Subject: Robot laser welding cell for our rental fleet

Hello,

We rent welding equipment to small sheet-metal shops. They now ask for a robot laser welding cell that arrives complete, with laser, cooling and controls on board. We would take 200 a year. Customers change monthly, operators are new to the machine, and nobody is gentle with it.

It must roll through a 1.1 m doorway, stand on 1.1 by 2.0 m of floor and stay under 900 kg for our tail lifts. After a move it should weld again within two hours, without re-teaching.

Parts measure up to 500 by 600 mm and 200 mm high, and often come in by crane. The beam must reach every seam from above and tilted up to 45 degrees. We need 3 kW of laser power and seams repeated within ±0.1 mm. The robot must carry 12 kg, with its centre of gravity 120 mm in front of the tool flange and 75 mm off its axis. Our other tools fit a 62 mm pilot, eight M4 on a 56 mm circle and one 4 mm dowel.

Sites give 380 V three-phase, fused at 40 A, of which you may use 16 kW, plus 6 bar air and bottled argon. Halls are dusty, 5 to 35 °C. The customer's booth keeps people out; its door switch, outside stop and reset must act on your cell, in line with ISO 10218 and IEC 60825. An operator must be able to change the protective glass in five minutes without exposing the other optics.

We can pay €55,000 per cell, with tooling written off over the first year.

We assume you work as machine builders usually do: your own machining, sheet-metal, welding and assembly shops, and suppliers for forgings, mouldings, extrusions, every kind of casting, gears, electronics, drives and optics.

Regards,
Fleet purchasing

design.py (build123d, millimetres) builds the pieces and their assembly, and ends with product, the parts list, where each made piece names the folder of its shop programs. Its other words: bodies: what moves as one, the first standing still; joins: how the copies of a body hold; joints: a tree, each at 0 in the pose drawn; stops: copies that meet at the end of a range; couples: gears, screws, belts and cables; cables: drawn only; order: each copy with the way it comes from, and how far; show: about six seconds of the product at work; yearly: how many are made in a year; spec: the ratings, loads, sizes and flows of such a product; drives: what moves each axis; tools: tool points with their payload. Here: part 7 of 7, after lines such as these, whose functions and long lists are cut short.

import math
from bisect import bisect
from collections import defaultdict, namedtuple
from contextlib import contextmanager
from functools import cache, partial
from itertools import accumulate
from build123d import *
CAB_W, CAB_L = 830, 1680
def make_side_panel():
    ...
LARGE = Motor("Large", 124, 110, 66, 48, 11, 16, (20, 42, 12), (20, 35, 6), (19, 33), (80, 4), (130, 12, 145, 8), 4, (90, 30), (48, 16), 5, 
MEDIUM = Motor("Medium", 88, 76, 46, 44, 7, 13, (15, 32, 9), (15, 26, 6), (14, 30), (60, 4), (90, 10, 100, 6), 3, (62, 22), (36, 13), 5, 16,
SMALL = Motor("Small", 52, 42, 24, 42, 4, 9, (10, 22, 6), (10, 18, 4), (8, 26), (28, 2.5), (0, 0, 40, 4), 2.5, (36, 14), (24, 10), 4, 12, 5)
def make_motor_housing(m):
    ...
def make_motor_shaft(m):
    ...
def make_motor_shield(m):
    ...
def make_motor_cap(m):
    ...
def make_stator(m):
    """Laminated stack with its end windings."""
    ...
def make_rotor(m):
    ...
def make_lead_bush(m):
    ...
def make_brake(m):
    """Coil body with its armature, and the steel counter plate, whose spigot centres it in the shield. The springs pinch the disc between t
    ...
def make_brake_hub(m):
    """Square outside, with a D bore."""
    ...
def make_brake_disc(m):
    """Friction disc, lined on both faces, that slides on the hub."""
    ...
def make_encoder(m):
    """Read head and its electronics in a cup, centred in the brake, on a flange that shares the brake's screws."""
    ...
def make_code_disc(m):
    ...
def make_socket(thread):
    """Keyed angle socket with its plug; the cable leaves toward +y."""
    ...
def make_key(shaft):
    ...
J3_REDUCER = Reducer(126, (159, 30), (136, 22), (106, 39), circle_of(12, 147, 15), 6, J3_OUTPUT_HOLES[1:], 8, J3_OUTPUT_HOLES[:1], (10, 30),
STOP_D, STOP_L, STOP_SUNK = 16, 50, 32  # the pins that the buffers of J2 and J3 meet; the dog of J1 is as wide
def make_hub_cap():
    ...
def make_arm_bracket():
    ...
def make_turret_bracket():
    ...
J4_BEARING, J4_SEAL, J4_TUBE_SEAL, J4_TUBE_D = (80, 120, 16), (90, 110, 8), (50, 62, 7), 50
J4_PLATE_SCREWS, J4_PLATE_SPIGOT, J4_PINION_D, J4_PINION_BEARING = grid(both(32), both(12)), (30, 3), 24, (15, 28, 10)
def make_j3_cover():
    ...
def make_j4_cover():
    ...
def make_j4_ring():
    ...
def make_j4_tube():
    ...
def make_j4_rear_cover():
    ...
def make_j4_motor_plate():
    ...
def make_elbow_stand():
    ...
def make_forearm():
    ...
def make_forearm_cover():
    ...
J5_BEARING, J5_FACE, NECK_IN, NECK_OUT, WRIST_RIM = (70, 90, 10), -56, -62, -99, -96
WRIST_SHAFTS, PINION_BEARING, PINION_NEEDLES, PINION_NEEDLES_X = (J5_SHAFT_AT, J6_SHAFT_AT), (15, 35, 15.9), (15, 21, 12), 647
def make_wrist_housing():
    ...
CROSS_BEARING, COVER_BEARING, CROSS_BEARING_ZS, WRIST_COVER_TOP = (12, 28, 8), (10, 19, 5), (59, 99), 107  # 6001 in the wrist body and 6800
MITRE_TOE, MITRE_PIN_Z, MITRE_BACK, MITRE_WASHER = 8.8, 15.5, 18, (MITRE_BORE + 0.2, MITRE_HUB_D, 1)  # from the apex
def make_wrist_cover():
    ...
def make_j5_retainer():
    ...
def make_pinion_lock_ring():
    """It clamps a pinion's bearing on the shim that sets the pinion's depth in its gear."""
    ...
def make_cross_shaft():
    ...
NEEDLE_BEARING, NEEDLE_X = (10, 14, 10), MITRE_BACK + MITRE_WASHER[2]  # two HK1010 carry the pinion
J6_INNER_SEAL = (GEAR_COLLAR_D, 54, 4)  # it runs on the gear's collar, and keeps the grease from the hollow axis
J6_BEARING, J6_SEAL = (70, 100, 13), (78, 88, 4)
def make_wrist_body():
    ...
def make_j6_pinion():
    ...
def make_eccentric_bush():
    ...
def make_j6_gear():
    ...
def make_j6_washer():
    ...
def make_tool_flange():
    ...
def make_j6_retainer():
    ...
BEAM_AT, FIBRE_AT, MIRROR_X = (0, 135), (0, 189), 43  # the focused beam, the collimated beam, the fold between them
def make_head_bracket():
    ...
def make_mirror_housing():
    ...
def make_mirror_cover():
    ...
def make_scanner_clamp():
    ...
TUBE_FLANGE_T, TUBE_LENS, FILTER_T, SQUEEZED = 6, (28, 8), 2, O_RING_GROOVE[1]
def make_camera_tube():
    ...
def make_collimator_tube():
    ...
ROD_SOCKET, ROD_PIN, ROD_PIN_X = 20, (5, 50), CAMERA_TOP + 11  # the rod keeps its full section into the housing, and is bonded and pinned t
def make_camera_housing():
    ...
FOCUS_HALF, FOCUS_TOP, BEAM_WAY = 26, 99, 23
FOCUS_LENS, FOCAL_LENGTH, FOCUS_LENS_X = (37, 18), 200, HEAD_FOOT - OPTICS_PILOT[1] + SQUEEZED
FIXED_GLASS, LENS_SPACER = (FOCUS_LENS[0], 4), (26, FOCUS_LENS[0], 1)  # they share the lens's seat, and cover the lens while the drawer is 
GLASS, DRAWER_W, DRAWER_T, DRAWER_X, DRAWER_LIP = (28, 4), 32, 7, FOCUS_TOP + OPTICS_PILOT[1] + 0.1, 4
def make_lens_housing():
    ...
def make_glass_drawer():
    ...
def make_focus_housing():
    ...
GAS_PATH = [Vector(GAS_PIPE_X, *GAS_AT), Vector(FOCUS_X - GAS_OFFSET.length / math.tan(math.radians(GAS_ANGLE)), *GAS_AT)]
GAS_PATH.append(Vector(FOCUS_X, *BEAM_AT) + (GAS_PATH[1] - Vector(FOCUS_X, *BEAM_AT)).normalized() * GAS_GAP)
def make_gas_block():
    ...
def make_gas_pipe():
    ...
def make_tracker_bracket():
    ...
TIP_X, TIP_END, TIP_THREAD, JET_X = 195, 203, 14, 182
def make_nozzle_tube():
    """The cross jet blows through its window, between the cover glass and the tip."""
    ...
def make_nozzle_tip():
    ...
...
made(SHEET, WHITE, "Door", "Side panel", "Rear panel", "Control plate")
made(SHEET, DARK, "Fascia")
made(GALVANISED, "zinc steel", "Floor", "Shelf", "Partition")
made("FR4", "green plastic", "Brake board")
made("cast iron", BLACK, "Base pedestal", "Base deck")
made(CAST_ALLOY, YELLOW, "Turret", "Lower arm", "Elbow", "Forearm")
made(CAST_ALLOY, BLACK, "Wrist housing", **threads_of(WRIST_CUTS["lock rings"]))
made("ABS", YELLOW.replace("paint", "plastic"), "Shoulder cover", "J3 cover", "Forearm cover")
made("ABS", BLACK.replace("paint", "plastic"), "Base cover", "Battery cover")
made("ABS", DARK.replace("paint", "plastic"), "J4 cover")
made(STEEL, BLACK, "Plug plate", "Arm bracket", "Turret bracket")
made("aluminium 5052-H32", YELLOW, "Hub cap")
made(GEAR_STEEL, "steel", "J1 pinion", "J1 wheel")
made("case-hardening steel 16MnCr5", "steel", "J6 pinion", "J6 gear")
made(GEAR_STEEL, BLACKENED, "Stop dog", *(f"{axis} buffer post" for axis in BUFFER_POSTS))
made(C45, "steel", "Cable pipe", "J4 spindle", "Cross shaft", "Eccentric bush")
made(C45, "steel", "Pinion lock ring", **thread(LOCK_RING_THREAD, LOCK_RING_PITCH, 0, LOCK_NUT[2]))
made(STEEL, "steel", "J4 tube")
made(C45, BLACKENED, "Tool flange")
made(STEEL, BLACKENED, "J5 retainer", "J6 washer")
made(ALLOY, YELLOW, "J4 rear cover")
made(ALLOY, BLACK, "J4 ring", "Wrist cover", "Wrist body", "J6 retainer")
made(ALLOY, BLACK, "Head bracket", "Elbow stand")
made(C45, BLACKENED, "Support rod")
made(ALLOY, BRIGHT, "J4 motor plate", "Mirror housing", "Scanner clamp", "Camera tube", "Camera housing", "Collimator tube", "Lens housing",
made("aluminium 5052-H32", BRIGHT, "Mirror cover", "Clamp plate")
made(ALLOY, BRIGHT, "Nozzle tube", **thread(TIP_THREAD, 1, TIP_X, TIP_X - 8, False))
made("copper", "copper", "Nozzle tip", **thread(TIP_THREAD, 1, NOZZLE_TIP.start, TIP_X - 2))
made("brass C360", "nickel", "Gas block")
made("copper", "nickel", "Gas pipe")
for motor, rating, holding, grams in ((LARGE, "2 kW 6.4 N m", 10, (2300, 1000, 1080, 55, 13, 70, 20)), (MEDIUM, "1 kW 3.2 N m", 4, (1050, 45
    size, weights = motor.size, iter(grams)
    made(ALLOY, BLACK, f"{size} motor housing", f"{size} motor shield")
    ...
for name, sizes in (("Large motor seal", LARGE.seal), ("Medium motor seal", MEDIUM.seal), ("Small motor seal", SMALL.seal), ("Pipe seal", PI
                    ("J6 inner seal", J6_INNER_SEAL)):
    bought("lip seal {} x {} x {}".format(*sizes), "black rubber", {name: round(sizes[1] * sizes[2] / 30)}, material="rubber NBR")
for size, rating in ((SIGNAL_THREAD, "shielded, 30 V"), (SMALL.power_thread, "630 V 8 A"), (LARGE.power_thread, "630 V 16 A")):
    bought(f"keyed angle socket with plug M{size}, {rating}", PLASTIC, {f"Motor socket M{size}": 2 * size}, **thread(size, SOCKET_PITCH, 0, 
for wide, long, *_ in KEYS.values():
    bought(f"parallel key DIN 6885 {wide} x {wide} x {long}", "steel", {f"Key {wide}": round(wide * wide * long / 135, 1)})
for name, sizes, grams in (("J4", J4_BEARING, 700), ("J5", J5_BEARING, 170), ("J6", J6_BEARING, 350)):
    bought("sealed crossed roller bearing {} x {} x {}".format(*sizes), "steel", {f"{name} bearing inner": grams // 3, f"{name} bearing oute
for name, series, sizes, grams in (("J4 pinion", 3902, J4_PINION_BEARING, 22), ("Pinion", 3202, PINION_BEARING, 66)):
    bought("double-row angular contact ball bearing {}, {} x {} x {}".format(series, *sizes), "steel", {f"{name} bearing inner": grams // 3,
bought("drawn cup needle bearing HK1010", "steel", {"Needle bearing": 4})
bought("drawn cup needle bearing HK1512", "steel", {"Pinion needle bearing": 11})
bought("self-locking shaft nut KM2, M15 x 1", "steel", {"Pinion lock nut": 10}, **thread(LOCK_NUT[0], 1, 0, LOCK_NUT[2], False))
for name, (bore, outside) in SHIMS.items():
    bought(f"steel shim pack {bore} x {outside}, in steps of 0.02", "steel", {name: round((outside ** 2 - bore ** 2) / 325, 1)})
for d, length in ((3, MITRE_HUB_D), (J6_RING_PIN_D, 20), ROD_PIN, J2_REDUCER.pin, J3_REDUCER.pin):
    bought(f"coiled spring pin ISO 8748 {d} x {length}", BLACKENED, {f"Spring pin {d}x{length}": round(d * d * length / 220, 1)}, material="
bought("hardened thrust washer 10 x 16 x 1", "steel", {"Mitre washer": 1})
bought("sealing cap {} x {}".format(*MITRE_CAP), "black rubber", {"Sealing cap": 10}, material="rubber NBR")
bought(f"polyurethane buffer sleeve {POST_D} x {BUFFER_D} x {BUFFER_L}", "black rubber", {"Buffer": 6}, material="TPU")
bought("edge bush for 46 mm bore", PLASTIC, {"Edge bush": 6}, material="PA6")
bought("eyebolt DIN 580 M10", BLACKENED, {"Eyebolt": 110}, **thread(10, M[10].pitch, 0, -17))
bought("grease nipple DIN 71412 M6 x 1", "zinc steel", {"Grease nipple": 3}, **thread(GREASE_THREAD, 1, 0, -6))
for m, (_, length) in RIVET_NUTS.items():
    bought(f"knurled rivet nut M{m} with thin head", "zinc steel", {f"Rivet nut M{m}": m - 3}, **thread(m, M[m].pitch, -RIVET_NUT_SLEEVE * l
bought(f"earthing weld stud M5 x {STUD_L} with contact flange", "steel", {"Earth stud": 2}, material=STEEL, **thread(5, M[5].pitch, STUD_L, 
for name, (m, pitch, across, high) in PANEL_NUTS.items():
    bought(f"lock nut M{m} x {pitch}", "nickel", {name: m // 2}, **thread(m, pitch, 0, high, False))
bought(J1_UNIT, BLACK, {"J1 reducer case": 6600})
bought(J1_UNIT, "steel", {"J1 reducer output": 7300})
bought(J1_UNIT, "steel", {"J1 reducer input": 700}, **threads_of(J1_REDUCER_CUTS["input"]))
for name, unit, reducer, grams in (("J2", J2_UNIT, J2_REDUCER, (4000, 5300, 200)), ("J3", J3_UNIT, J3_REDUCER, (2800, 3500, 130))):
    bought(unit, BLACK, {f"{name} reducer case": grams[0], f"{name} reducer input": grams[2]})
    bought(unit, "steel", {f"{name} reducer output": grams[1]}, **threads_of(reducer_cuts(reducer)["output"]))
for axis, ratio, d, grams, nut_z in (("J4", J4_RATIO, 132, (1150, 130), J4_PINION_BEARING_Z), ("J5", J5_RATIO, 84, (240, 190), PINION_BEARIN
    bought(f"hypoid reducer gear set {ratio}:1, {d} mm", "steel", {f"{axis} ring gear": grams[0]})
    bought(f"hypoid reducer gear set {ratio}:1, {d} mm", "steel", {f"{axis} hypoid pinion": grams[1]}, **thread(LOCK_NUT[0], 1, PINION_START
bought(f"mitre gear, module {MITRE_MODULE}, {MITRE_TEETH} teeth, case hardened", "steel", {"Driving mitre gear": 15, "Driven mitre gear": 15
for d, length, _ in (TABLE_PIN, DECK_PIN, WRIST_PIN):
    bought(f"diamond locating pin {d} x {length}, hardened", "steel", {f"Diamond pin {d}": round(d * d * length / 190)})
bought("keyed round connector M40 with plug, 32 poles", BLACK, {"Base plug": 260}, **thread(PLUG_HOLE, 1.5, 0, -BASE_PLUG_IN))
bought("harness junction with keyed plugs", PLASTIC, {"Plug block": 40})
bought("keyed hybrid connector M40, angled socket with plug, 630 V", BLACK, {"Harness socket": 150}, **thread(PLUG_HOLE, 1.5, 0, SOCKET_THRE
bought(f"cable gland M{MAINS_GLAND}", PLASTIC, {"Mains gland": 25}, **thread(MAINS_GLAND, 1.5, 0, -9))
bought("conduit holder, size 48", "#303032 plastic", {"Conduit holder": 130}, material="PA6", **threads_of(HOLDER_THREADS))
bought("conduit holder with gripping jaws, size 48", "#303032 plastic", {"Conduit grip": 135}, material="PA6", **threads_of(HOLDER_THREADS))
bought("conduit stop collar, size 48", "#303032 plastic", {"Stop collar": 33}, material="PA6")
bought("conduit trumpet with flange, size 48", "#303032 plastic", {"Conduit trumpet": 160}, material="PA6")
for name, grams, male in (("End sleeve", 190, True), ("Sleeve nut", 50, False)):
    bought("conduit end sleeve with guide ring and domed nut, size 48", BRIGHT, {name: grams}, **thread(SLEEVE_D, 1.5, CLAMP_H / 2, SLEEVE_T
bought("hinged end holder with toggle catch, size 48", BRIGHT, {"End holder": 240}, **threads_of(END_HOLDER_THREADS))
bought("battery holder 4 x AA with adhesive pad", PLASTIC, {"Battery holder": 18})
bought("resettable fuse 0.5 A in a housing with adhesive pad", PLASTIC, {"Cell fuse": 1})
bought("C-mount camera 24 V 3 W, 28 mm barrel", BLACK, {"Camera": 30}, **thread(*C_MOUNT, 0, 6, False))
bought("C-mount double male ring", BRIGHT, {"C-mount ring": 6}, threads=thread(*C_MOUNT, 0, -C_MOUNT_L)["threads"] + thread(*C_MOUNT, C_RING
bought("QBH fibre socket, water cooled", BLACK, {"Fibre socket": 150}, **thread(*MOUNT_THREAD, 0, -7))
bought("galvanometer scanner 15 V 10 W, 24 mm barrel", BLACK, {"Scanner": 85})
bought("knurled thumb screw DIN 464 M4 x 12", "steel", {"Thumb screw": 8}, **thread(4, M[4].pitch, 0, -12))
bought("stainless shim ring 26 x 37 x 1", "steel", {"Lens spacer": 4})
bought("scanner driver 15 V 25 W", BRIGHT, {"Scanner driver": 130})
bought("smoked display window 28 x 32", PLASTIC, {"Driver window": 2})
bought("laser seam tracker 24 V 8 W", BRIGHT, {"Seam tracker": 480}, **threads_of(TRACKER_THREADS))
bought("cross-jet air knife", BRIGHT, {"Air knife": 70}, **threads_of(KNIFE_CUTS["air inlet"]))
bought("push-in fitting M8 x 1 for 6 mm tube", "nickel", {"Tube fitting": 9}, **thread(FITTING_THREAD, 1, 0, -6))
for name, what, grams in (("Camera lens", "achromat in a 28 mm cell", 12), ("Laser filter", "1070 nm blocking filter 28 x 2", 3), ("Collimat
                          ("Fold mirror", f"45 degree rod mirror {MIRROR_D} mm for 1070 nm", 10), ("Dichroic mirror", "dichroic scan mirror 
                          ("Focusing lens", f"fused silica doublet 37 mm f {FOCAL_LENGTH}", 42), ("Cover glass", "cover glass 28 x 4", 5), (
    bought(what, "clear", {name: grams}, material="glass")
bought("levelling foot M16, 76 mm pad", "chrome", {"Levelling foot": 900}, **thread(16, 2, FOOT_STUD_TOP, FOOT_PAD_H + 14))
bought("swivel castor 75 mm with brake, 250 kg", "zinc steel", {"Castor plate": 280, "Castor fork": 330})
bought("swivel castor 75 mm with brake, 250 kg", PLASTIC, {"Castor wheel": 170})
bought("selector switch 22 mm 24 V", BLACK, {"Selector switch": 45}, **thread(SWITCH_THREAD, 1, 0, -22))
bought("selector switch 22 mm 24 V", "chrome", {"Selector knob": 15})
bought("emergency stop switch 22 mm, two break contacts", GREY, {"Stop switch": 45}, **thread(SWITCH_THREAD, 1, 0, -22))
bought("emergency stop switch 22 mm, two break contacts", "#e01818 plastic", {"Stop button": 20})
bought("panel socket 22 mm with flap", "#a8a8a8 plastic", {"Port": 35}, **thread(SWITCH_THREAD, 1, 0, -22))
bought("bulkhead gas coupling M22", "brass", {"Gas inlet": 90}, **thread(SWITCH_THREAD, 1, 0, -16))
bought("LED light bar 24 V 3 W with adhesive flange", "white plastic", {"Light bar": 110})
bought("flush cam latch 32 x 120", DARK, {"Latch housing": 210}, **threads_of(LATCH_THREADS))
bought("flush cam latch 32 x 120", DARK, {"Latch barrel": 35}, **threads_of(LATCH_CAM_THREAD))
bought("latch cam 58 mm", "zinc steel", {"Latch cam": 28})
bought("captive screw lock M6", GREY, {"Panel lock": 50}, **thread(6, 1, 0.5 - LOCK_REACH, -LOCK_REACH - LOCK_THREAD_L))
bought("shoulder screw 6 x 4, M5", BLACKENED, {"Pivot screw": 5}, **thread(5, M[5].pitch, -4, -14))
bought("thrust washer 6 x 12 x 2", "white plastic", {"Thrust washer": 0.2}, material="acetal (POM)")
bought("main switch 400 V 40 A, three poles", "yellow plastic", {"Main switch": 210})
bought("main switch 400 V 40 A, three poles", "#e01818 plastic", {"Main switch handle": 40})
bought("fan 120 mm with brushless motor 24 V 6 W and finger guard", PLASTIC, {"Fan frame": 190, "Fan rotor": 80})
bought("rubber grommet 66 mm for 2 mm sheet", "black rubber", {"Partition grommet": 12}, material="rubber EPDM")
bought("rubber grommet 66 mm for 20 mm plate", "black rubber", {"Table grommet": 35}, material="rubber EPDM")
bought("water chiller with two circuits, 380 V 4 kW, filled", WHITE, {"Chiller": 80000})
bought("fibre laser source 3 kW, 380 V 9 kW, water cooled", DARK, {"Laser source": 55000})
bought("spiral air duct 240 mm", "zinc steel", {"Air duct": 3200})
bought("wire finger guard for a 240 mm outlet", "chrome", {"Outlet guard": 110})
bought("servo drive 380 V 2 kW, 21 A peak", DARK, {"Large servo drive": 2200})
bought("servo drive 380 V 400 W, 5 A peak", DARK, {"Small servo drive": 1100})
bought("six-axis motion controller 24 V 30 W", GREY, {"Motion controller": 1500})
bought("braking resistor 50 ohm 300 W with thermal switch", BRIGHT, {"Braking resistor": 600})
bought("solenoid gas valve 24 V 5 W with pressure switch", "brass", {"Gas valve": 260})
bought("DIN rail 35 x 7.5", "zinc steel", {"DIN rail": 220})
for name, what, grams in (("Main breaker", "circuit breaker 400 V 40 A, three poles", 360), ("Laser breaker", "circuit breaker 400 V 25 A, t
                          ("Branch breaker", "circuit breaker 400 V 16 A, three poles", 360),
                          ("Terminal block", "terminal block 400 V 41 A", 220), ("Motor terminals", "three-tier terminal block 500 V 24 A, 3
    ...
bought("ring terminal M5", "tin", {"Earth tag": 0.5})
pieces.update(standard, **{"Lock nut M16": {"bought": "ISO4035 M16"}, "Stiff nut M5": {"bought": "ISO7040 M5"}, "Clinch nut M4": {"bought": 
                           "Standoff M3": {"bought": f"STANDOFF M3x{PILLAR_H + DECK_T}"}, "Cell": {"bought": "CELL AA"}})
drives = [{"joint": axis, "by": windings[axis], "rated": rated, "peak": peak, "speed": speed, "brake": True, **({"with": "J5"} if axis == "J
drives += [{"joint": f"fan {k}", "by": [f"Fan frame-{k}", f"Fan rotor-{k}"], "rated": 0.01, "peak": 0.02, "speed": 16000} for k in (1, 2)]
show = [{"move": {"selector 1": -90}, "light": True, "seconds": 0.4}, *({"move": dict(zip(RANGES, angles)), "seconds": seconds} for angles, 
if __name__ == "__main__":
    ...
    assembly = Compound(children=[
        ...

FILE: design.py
        *[place * make_j4_ring() for place in places["J4 ring"]],  # J4 ring
        *[place * make_lip_seal(*J4_SEAL) for place in places["J4 front seal"]],  # J4 front seal
        *[place * make_shim("J4 gear shim") for place in places["J4 gear shim"]],  # J4 gear shim
        *[place * make_j4_ring_gear() for place in places["J4 ring gear"]],  # J4 ring gear
        *[place * make_forearm() for place in places["Forearm"]],  # Forearm
        *[place * make_motor_housing(SMALL) for place in places["Small motor housing"]],  # Small motor housing
        *[place * make_stator(SMALL) for place in places["Small stator"]],  # Small stator
        *[place * make_motor_shaft(SMALL) for place in places["Small motor shaft"]],  # Small motor shaft
        *[place * make_rotor(SMALL) for place in places["Small rotor"]],  # Small rotor
        *[place * make_lip_seal(*SMALL.seal) for place in places["Small motor seal"]],  # Small motor seal
        *[place * make_motor_shield(SMALL) for place in places["Small motor shield"]],  # Small motor shield
        *[place * make_lead_bush(SMALL) for place in places["Small lead bush"]],  # Small lead bush
        *[place * make_brake_hub(SMALL) for place in places["Small brake hub"]],  # Small brake hub
        *[place * make_brake_disc(SMALL) for place in places["Small brake disc"]],  # Small brake disc
        *[place * make_brake(SMALL) for place in places["Small brake"]],  # Small brake
        *[place * make_code_disc(SMALL) for place in places["Small code disc"]],  # Small code disc
        *[place * make_encoder(SMALL) for place in places["Small encoder"]],  # Small encoder
        *[place * make_motor_cap(SMALL) for place in places["Small motor cap"]],  # Small motor cap
        *[place * make_socket(SMALL.power_thread) for place in places["Motor socket M12"]],  # Motor socket M12
        *[place * make_key(SMALL.tip[0]) for place in places["Key 3"]],  # Key 3
        *[place * make_wrist_pinion() for place in places["J6 hypoid pinion"]],  # J6 hypoid pinion
        *[place * make_inner_ring(*PINION_BEARING) for place in places["Pinion bearing inner"]],  # Pinion bearing inner
        *[place * make_outer_ring(*PINION_BEARING) for place in places["Pinion bearing outer"]],  # Pinion bearing outer
        *[place * make_lock_nut() for place in places["Pinion lock nut"]],  # Pinion lock nut
        *[place * make_pinion_lock_ring() for place in places["Pinion lock ring"]],  # Pinion lock ring
        *[place * make_needle_bearing(*PINION_NEEDLES) for place in places["Pinion needle bearing"]],  # Pinion needle bearing
        *[place * make_shim("Pinion shim") for place in places["Pinion shim"]],  # Pinion shim
        *[place * make_wrist_pinion() for place in places["J5 hypoid pinion"]],  # J5 hypoid pinion
        *[place * make_forearm_cover() for place in places["Forearm cover"]],  # Forearm cover
        *[place * make_diamond_pin(*WRIST_PIN) for place in places["Diamond pin 5"]],  # Diamond pin 5
        *[place * make_wrist_housing() for place in places["Wrist housing"]],  # Wrist housing
        *[place * make_inner_ring(*J5_BEARING) for place in places["J5 bearing inner"]],  # J5 bearing inner
        *[place * make_outer_ring(*J5_BEARING) for place in places["J5 bearing outer"]],  # J5 bearing outer
        *[place * make_j5_retainer() for place in places["J5 retainer"]],  # J5 retainer
        *[place * make_wrist_body() for place in places["Wrist body"]],  # Wrist body
        *[place * make_eccentric_bush() for place in places["Eccentric bush"]],  # Eccentric bush
        *[place * make_needle_bearing(*NEEDLE_BEARING) for place in places["Needle bearing"]],  # Needle bearing
        *[place * make_ring(*MITRE_WASHER) for place in places["Mitre washer"]],  # Mitre washer
        *[place * make_j6_pinion() for place in places["J6 pinion"]],  # J6 pinion
        *[place * make_mitre_gear(MITRE_PHASE) for place in places["Driven mitre gear"]],  # Driven mitre gear
        *[place * make_spring_pin(3, 16) for place in places["Spring pin 3x16"]],  # Spring pin 3x16
        *[place * make_tool_flange() for place in places["Tool flange"]],  # Tool flange
        *[place * make_inner_ring(*J6_BEARING) for place in places["J6 bearing inner"]],  # J6 bearing inner
        *[place * make_outer_ring(*J6_BEARING) for place in places["J6 bearing outer"]],  # J6 bearing outer
        *[place * make_j6_washer() for place in places["J6 washer"]],  # J6 washer
        *[place * make_j6_gear() for place in places["J6 gear"]],  # J6 gear
        *[place * make_j6_retainer() for place in places["J6 retainer"]],  # J6 retainer
        *[place * make_lip_seal(*J6_SEAL) for place in places["J6 seal"]],  # J6 seal
        *[place * make_lip_seal(*J6_INNER_SEAL) for place in places["J6 inner seal"]],  # J6 inner seal
        *[place * make_cross_shaft() for place in places["Cross shaft"]],  # Cross shaft
        *[place * make_mitre_gear() for place in places["Driving mitre gear"]],  # Driving mitre gear
        *[place * make_sealing_cap() for place in places["Sealing cap"]],  # Sealing cap
        *[place * make_shim("J5 gear shim") for place in places["J5 gear shim"]],  # J5 gear shim
        *[place * make_j5_ring_gear() for place in places["J5 ring gear"]],  # J5 ring gear
        *[place * make_shim("J6 gear shim") for place in places["J6 gear shim"]],  # J6 gear shim
        *[place * make_spring_pin(4, 20) for place in places["Spring pin 4x20"]],  # Spring pin 4x20
        *[place * make_j6_ring_gear() for place in places["J6 ring gear"]],  # J6 ring gear
        *[place * make_wrist_cover() for place in places["Wrist cover"]],  # Wrist cover
        *[place * make_j4_tube() for place in places["J4 tube"]],  # J4 tube
        *[place * make_j4_rear_cover() for place in places["J4 rear cover"]],  # J4 rear cover
        *[place * make_lip_seal(*J4_TUBE_SEAL) for place in places["J4 rear seal"]],  # J4 rear seal
        *[place * make_edge_bush() for place in places["Edge bush"]],  # Edge bush
        *[place * make_j4_motor_plate() for place in places["J4 motor plate"]],  # J4 motor plate
        *[place * make_j4_hypoid_pinion() for place in places["J4 hypoid pinion"]],  # J4 hypoid pinion
        *[place * make_shim("J4 pinion shim") for place in places["J4 pinion shim"]],  # J4 pinion shim
        *[place * make_inner_ring(*J4_PINION_BEARING) for place in places["J4 pinion bearing inner"]],  # J4 pinion bearing inner
        *[place * make_outer_ring(*J4_PINION_BEARING) for place in places["J4 pinion bearing outer"]],  # J4 pinion bearing outer
        *[place * make_j4_cover() for place in places["J4 cover"]],  # J4 cover
        *[place * make_motor_housing(MEDIUM) for place in places["Medium motor housing"]],  # Medium motor housing
        *[place * make_stator(MEDIUM) for place in places["Medium stator"]],  # Medium stator
        *[place * make_motor_shaft(MEDIUM) for place in places["Medium motor shaft"]],  # Medium motor shaft
        *[place * make_rotor(MEDIUM) for place in places["Medium rotor"]],  # Medium rotor
        *[place * make_lip_seal(*MEDIUM.seal) for place in places["Medium motor seal"]],  # Medium motor seal
        *[place * make_motor_shield(MEDIUM) for place in places["Medium motor shield"]],  # Medium motor shield
        *[place * make_lead_bush(MEDIUM) for place in places["Medium lead bush"]],  # Medium lead bush
        *[place * make_brake_hub(MEDIUM) for place in places["Medium brake hub"]],  # Medium brake hub
        *[place * make_brake_disc(MEDIUM) for place in places["Medium brake disc"]],  # Medium brake disc
        *[place * make_brake(MEDIUM) for place in places["Medium brake"]],  # Medium brake
        *[place * make_code_disc(MEDIUM) for place in places["Medium code disc"]],  # Medium code disc
        *[place * make_encoder(MEDIUM) for place in places["Medium encoder"]],  # Medium encoder
        *[place * make_motor_cap(MEDIUM) for place in places["Medium motor cap"]],  # Medium motor cap
        *[place * make_key(MEDIUM.tip[0]) for place in places["Key 5"]],  # Key 5
        *[place * make_j3_cover() for place in places["J3 cover"]],  # J3 cover
        *[place * make_reducer_case(J3_REDUCER) for place in places["J3 reducer case"]],  # J3 reducer case
        *[place * make_reducer_output(J3_REDUCER) for place in places["J3 reducer output"]],  # J3 reducer output
        *[place * make_reducer_input(J3_REDUCER) for place in places["J3 reducer input"]],  # J3 reducer input
        *[place * make_spring_pin(*J3_REDUCER.pin) for place in places["Spring pin 10x30"]],  # Spring pin 10x30
        *[place * make_hub_cap() for place in places["Hub cap"]],  # Hub cap
        *[place * make_harness_socket() for place in places["Harness socket"]],  # Harness socket
        *[place * make_head_bracket() for place in places["Head bracket"]],  # Head bracket
        *[place * make_mirror_housing() for place in places["Mirror housing"]],  # Mirror housing
        *[place * make_scanner_clamp() for place in places["Scanner clamp"]],  # Scanner clamp
        *[place * make_scanner() for place in places["Scanner"]],  # Scanner
        *[place * make_fold_mirror() for place in places["Fold mirror"]],  # Fold mirror
        *[place * make_dichroic_mirror() for place in places["Dichroic mirror"]],  # Dichroic mirror
        *[place * make_mirror_cover() for place in places["Mirror cover"]],  # Mirror cover
        *[place * make_camera_tube() for place in places["Camera tube"]],  # Camera tube
        *[place * make_ring(0, *TUBE_LENS) for place in places["Camera lens"]],  # Camera lens
        *[place * make_ring(0, TUBE_LENS[0], FILTER_T) for place in places["Laser filter"]],  # Laser filter
        *[place * make_collimator_tube() for place in places["Collimator tube"]],  # Collimator tube
        *[place * make_ring(0, *TUBE_LENS) for place in places["Collimating lens"]],  # Collimating lens
        *[place * make_c_mount_ring() for place in places["C-mount ring"]],  # C-mount ring
        *[place * make_camera() for place in places["Camera"]],  # Camera
        *[place * make_camera_housing() for place in places["Camera housing"]],  # Camera housing
        *[place * make_fibre_socket() for place in places["Fibre socket"]],  # Fibre socket
        *[place * make_lens_housing() for place in places["Lens housing"]],  # Lens housing
        *[place * make_focus_housing() for place in places["Focus housing"]],  # Focus housing
        *[place * make_glass_drawer() for place in places["Glass drawer"]],  # Glass drawer
        *[place * make_ring(0, *GLASS) for place in places["Cover glass"]],  # Cover glass
        *[place * make_thumb_screw() for place in places["Thumb screw"]],  # Thumb screw
        *[place * make_ring(0, *FOCUS_LENS) for place in places["Focusing lens"]],  # Focusing lens
        *[place * make_ring(0, *FIXED_GLASS) for place in places["Fixed glass"]],  # Fixed glass
        *[place * make_ring(*LENS_SPACER) for place in places["Lens spacer"]],  # Lens spacer
        *[place * make_nozzle_tube() for place in places["Nozzle tube"]],  # Nozzle tube
        *[place * make_nozzle_tip() for place in places["Nozzle tip"]],  # Nozzle tip
        *[place * make_tube_fitting() for place in places["Tube fitting"]],  # Tube fitting
        *[place * make_gas_block() for place in places["Gas block"]],  # Gas block
        *[place * make_gas_pipe() for place in places["Gas pipe"]],  # Gas pipe
        *[place * make_scanner_driver() for place in places["Scanner driver"]],  # Scanner driver
        *[place * make_driver_window() for place in places["Driver window"]],  # Driver window
        *[place * make_air_knife() for place in places["Air knife"]],  # Air knife
        *[place * make_tracker_bracket() for place in places["Tracker bracket"]],  # Tracker bracket
        *[place * make_seam_tracker() for place in places["Seam tracker"]],  # Seam tracker
        *[place * make_support_rod() for place in places["Support rod"]],  # Support rod
        *[place * make_spring_pin(*ROD_PIN) for place in places["Spring pin 5x50"]],  # Spring pin 5x50
        *[place * make_rod_block() for place in places["Rod block"]],  # Rod block
        *[place * make_clamp_plate() for place in places["Clamp plate"]],  # Clamp plate
        *[place * make_end_holder() for place in places["End holder"]],  # End holder
        *[place * make_end_sleeve() for place in places["End sleeve"]],  # End sleeve
        *[place * make_sleeve_nut() for place in places["Sleeve nut"]],  # Sleeve nut
        *[place * make_turret_bracket() for place in places["Turret bracket"]],  # Turret bracket
        *[place * make_conduit_holder() for place in places["Conduit holder"]],  # Conduit holder
        *[place * make_conduit_holder(0) for place in places["Conduit grip"]],  # Conduit grip
        *[place * make_stop_collar() for place in places["Stop collar"]],  # Stop collar
        *[place * make_cap_screw(6, 16) for place in places["Cap screw M6x16"]],  # Cap screw M6x16
        *[place * make_arm_bracket() for place in places["Arm bracket"]],  # Arm bracket
        *[place * make_elbow_stand() for place in places["Elbow stand"]],  # Elbow stand
        *[place * make_side_panel() for place in places["Side panel"]],  # Side panel
        *[place * make_panel_lock() for place in places["Panel lock"]],  # Panel lock
        *[place * make_inner_ring(*CROSS_BEARING) for place in places["Bearing 6001 inner"]],  # Bearing 6001 inner
        *[place * make_outer_ring(*CROSS_BEARING) for place in places["Bearing 6001 outer"]],  # Bearing 6001 outer
        *[place * make_inner_ring(*MEDIUM.bearing) for place in places["Bearing 6002 inner"]],  # Bearing 6002 inner
        *[place * make_outer_ring(*MEDIUM.bearing) for place in places["Bearing 6002 outer"]],  # Bearing 6002 outer
        *[place * make_inner_ring(*LARGE.bearing) for place in places["Bearing 6004 inner"]],  # Bearing 6004 inner
        *[place * make_outer_ring(*LARGE.bearing) for place in places["Bearing 6004 outer"]],  # Bearing 6004 outer
        *[place * make_inner_ring(*COVER_BEARING) for place in places["Bearing 6800 inner"]],  # Bearing 6800 inner
        *[place * make_outer_ring(*COVER_BEARING) for place in places["Bearing 6800 outer"]],  # Bearing 6800 outer
        *[place * make_inner_ring(*SMALL.bearing) for place in places["Bearing 6900 inner"]],  # Bearing 6900 inner
        *[place * make_outer_ring(*SMALL.bearing) for place in places["Bearing 6900 outer"]],  # Bearing 6900 outer
        *[place * make_button_screw(3, 6) for place in places["Button screw M3x6"]],  # Button screw M3x6
        *[place * make_button_screw(4, 6) for place in places["Button screw M4x6"]],  # Button screw M4x6
        *[place * make_button_screw(4, 12) for place in places["Button screw M4x12"]],  # Button screw M4x12
        *[place * make_button_screw(5, 12) for place in places["Button screw M5x12"]],  # Button screw M5x12
        *[place * make_button_screw(6, 8) for place in places["Button screw M6x8"]],  # Button screw M6x8
        *[place * make_cap_screw(2.5, 16) for place in places["Cap screw M2.5x16, thread lock"]],  # Cap screw M2.5x16, thread lock
        *[place * make_cap_screw(2.5, 20) for place in places["Cap screw M2.5x20, thread lock"]],  # Cap screw M2.5x20, thread lock
        *[place * make_cap_screw(3, 10) for place in places["Cap screw M3x10, thread lock"]],  # Cap screw M3x10, thread lock
        *[place * make_cap_screw(3, 12) for place in places["Cap screw M3x12, thread lock"]],  # Cap screw M3x12, thread lock
        *[place * make_cap_screw(3, 14) for place in places["Cap screw M3x14, thread lock"]],  # Cap screw M3x14, thread lock
        *[place * make_cap_screw(3, 16) for place in places["Cap screw M3x16, thread lock"]],  # Cap screw M3x16, thread lock
        *[place * make_cap_screw(3, 20) for place in places["Cap screw M3x20, thread lock"]],  # Cap screw M3x20, thread lock
        *[place * make_cap_screw(3, 30) for place in places["Cap screw M3x30, thread lock"]],  # Cap screw M3x30, thread lock
        *[place * make_cap_screw(4, 8) for place in places["Cap screw M4x8"]],  # Cap screw M4x8
        *[place * make_cap_screw(4, 8) for place in places["Cap screw M4x8, thread lock"]],  # Cap screw M4x8, thread lock
        *[place * make_cap_screw(4, 12) for place in places["Cap screw M4x12"]],  # Cap screw M4x12
        *[place * make_cap_screw(4, 12) for place in places["Cap screw M4x12, thread lock"]],  # Cap screw M4x12, thread lock
        *[place * make_cap_screw(4, 14) for place in places["Cap screw M4x14, thread lock"]],  # Cap screw M4x14, thread lock
        *[place * make_cap_screw(4, 16) for place in places["Cap screw M4x16, thread lock"]],  # Cap screw M4x16, thread lock
        *[place * make_cap_screw(4, 25) for place in places["Cap screw M4x25, thread lock"]],  # Cap screw M4x25, thread lock
        *[place * make_cap_screw(4, 40) for place in places["Cap screw M4x40, thread lock"]],  # Cap screw M4x40, thread lock
        *[place * make_cap_screw(4, 60) for place in places["Cap screw M4x60, thread lock"]],  # Cap screw M4x60, thread lock
        *[place * make_cap_screw(5, 8) for place in places["Cap screw M5x8, thread lock"]],  # Cap screw M5x8, thread lock
        *[place * make_cap_screw(5, 10) for place in places["Cap screw M5x10, thread lock"]],  # Cap screw M5x10, thread lock
        *[place * make_cap_screw(5, 12) for place in places["Cap screw M5x12"]],  # Cap screw M5x12
        *[place * make_cap_screw(5, 12) for place in places["Cap screw M5x12, thread lock"]],  # Cap screw M5x12, thread lock
        *[place * make_cap_screw(5, 16) for place in places["Cap screw M5x16, thread lock"]],  # Cap screw M5x16, thread lock
        *[place * make_cap_screw(5, 20) for place in places["Cap screw M5x20, thread lock"]],  # Cap screw M5x20, thread lock
        *[place * make_cap_screw(5, 25) for place in places["Cap screw M5x25, thread lock"]],  # Cap screw M5x25, thread lock
        *[place * make_cap_screw(4, 55) for place in places["Cap screw M4x55, thread lock"]],  # Cap screw M4x55, thread lock
        *[place * make_cap_screw(5, 14) for place in places["Cap screw M5x14, thread lock"]],  # Cap screw M5x14, thread lock
        *[place * make_cap_screw(6, 12) for place in places["Cap screw M6x12, thread lock"]],  # Cap screw M6x12, thread lock
        *[place * make_cap_screw(6, 20) for place in places["Cap screw M6x20"]],  # Cap screw M6x20
        *[place * make_cap_screw(6, 20) for place in places["Cap screw M6x20, thread lock"]],  # Cap screw M6x20, thread lock
        *[place * make_cap_screw(6, 35) for place in places["Cap screw M6x35, thread lock"]],  # Cap screw M6x35, thread lock
        *[place * make_cap_screw(6, 70) for place in places["Cap screw M6x70, thread lock"]],  # Cap screw M6x70, thread lock
        *[place * make_cap_screw(8, 12) for place in places["Cap screw M8x12, thread lock"]],  # Cap screw M8x12, thread lock
        *[place * make_cap_screw(8, 25) for place in places["Cap screw M8x25, thread lock"]],  # Cap screw M8x25, thread lock
        *[place * make_cap_screw(8, 30) for place in places["Cap screw M8x30, thread lock"]],  # Cap screw M8x30, thread lock
        *[place * make_cap_screw(8, 40) for place in places["Cap screw M8x40, thread lock"]],  # Cap screw M8x40, thread lock
        *[place * make_cap_screw(10, 35) for place in places["Cap screw M10x35, thread lock"]],  # Cap screw M10x35, thread lock
        *[place * make_cap_screw(10, 70) for place in places["Cap screw M10x70, thread lock"]],  # Cap screw M10x70, thread lock
        *[place * make_cap_screw(12, 35) for place in places["Cap screw M12x35, thread lock"]],  # Cap screw M12x35, thread lock
        *[place * make_cap_screw(16, 55) for place in places["Cap screw M16x55, thread lock"]],  # Cap screw M16x55, thread lock
        *[place * make_countersunk_screw(3, 10) for place in places["Countersunk screw M3x10, thread lock"]],  # Countersunk screw M3x10, thread lock
        *[place * make_countersunk_screw(4, 10) for place in places["Countersunk screw M4x10, thread lock"]],  # Countersunk screw M4x10, thread lock
        *[place * make_countersunk_screw(8, 35) for place in places["Countersunk screw M8x35, thread lock"]],  # Countersunk screw M8x35, thread lock
        *[place * make_dowel(4, 14) for place in places["Dowel 4x14"]],  # Dowel 4x14
        *[place * make_dowel(5, 12) for place in places["Dowel 5x12"]],  # Dowel 5x12
        *[place * make_dowel(8, 18) for place in places["Dowel 8x18"]],  # Dowel 8x18
        *[place * make_dowel(12, 26) for place in places["Dowel 12x26"]],  # Dowel 12x26
        *[place * make_dowel(STOP_D, STOP_L) for place in places["Dowel 16x50"]],  # Dowel 16x50
        *[place * make_o_ring(24) for place in places["O-ring 24"]],  # O-ring 24
        *[place * make_o_ring(33) for place in places["O-ring 33"]],  # O-ring 33
        *[place * make_o_ring(60) for place in places["O-ring 60"]],  # O-ring 60
        *[place * make_o_ring(80) for place in places["O-ring 80"]],  # O-ring 80
        *[place * make_o_ring(94) for place in places["O-ring 94"]],  # O-ring 94
        *[place * make_o_ring(96) for place in places["O-ring 96"]],  # O-ring 96
        *[place * make_o_ring(116) for place in places["O-ring 116"]],  # O-ring 116
        *[place * make_o_ring(133) for place in places["O-ring 133"]],  # O-ring 133
        *[place * make_o_ring(136) for place in places["O-ring 136"]],  # O-ring 136
        *[place * make_o_ring(157) for place in places["O-ring 157"]],  # O-ring 157
        *[place * make_o_ring(179) for place in places["O-ring 179"]],  # O-ring 179
        *[place * make_set_screw(4, 4) for place in places["Set screw M4x4, thread lock"]],  # Set screw M4x4, thread lock
        *[place * make_set_screw(4, 12) for place in places["Set screw M4x12, thread lock"]],  # Set screw M4x12, thread lock
        *[place * make_set_screw(5, 5) for place in places["Set screw M5x5, thread lock"]],  # Set screw M5x5, thread lock
        *[place * make_set_screw(6, 8) for place in places["Set screw M6x8, thread lock"]],  # Set screw M6x8, thread lock
        *[place * make_tapping_screw(4.2, 13) for place in places["Tapping screw 4.2x13"]],  # Tapping screw 4.2x13
        *[place * make_ring(*WASHERS[6]) for place in places["Washer M6"]],  # Washer M6
        *[place * make_ring(*WASHERS[8]) for place in places["Washer M8"]],  # Washer M8
        *[place * make_ring(*WASHERS[10]) for place in places["Washer M10"]],  # Washer M10
    ])

product = {
    "name": "Robot laser welding cell",
    "yearly": 200,
    "pieces": pieces,
    "bodies": dict(bodies),
    "joins": joins,
    "joints": joints,
    "stops": stops,
    "couples": couples,
    "drives": drives,
    "tools": [{"on": "Tool flange-1", "at": point(TOOL), "payload_kg": 12}],
    "cables": cables,
    "order": order,
    "show": show,
    "spec": {"size": [None, CAB_L, None], "grams": 700000, "volts": 380, "watts": 15800,  # the mass is an estimate: arm 150 kg, table 220, the rest cabinet, laser and chiller
             "flows": [{"of": "water", "bar": 4, "in": point(WATER_FITTINGS[0], (0, 0, FITTING_L - 2)), "out": point(WATER_FITTINGS[1], (0, 0, FITTING_L - 2)), "bore": 3.5},
                       {"of": "argon", "bar": 0.5, "in": point(GAS_FITTING, (0, 0, FITTING_L - 2)), "out": point(TOOL, GAS_PATH[2] + (GAS_PATH[1] - GAS_PATH[2]).normalized() * 2), "bore": 3.5},
                       {"of": "air", "bar": 6, "in": point(AIR_FITTING, (0, 0, FITTING_L - 2)), "out": point(TOOL, (JET_X, FOCUS_HALF + 2, BEAM_AT[1])), "bore": 1}]},
}
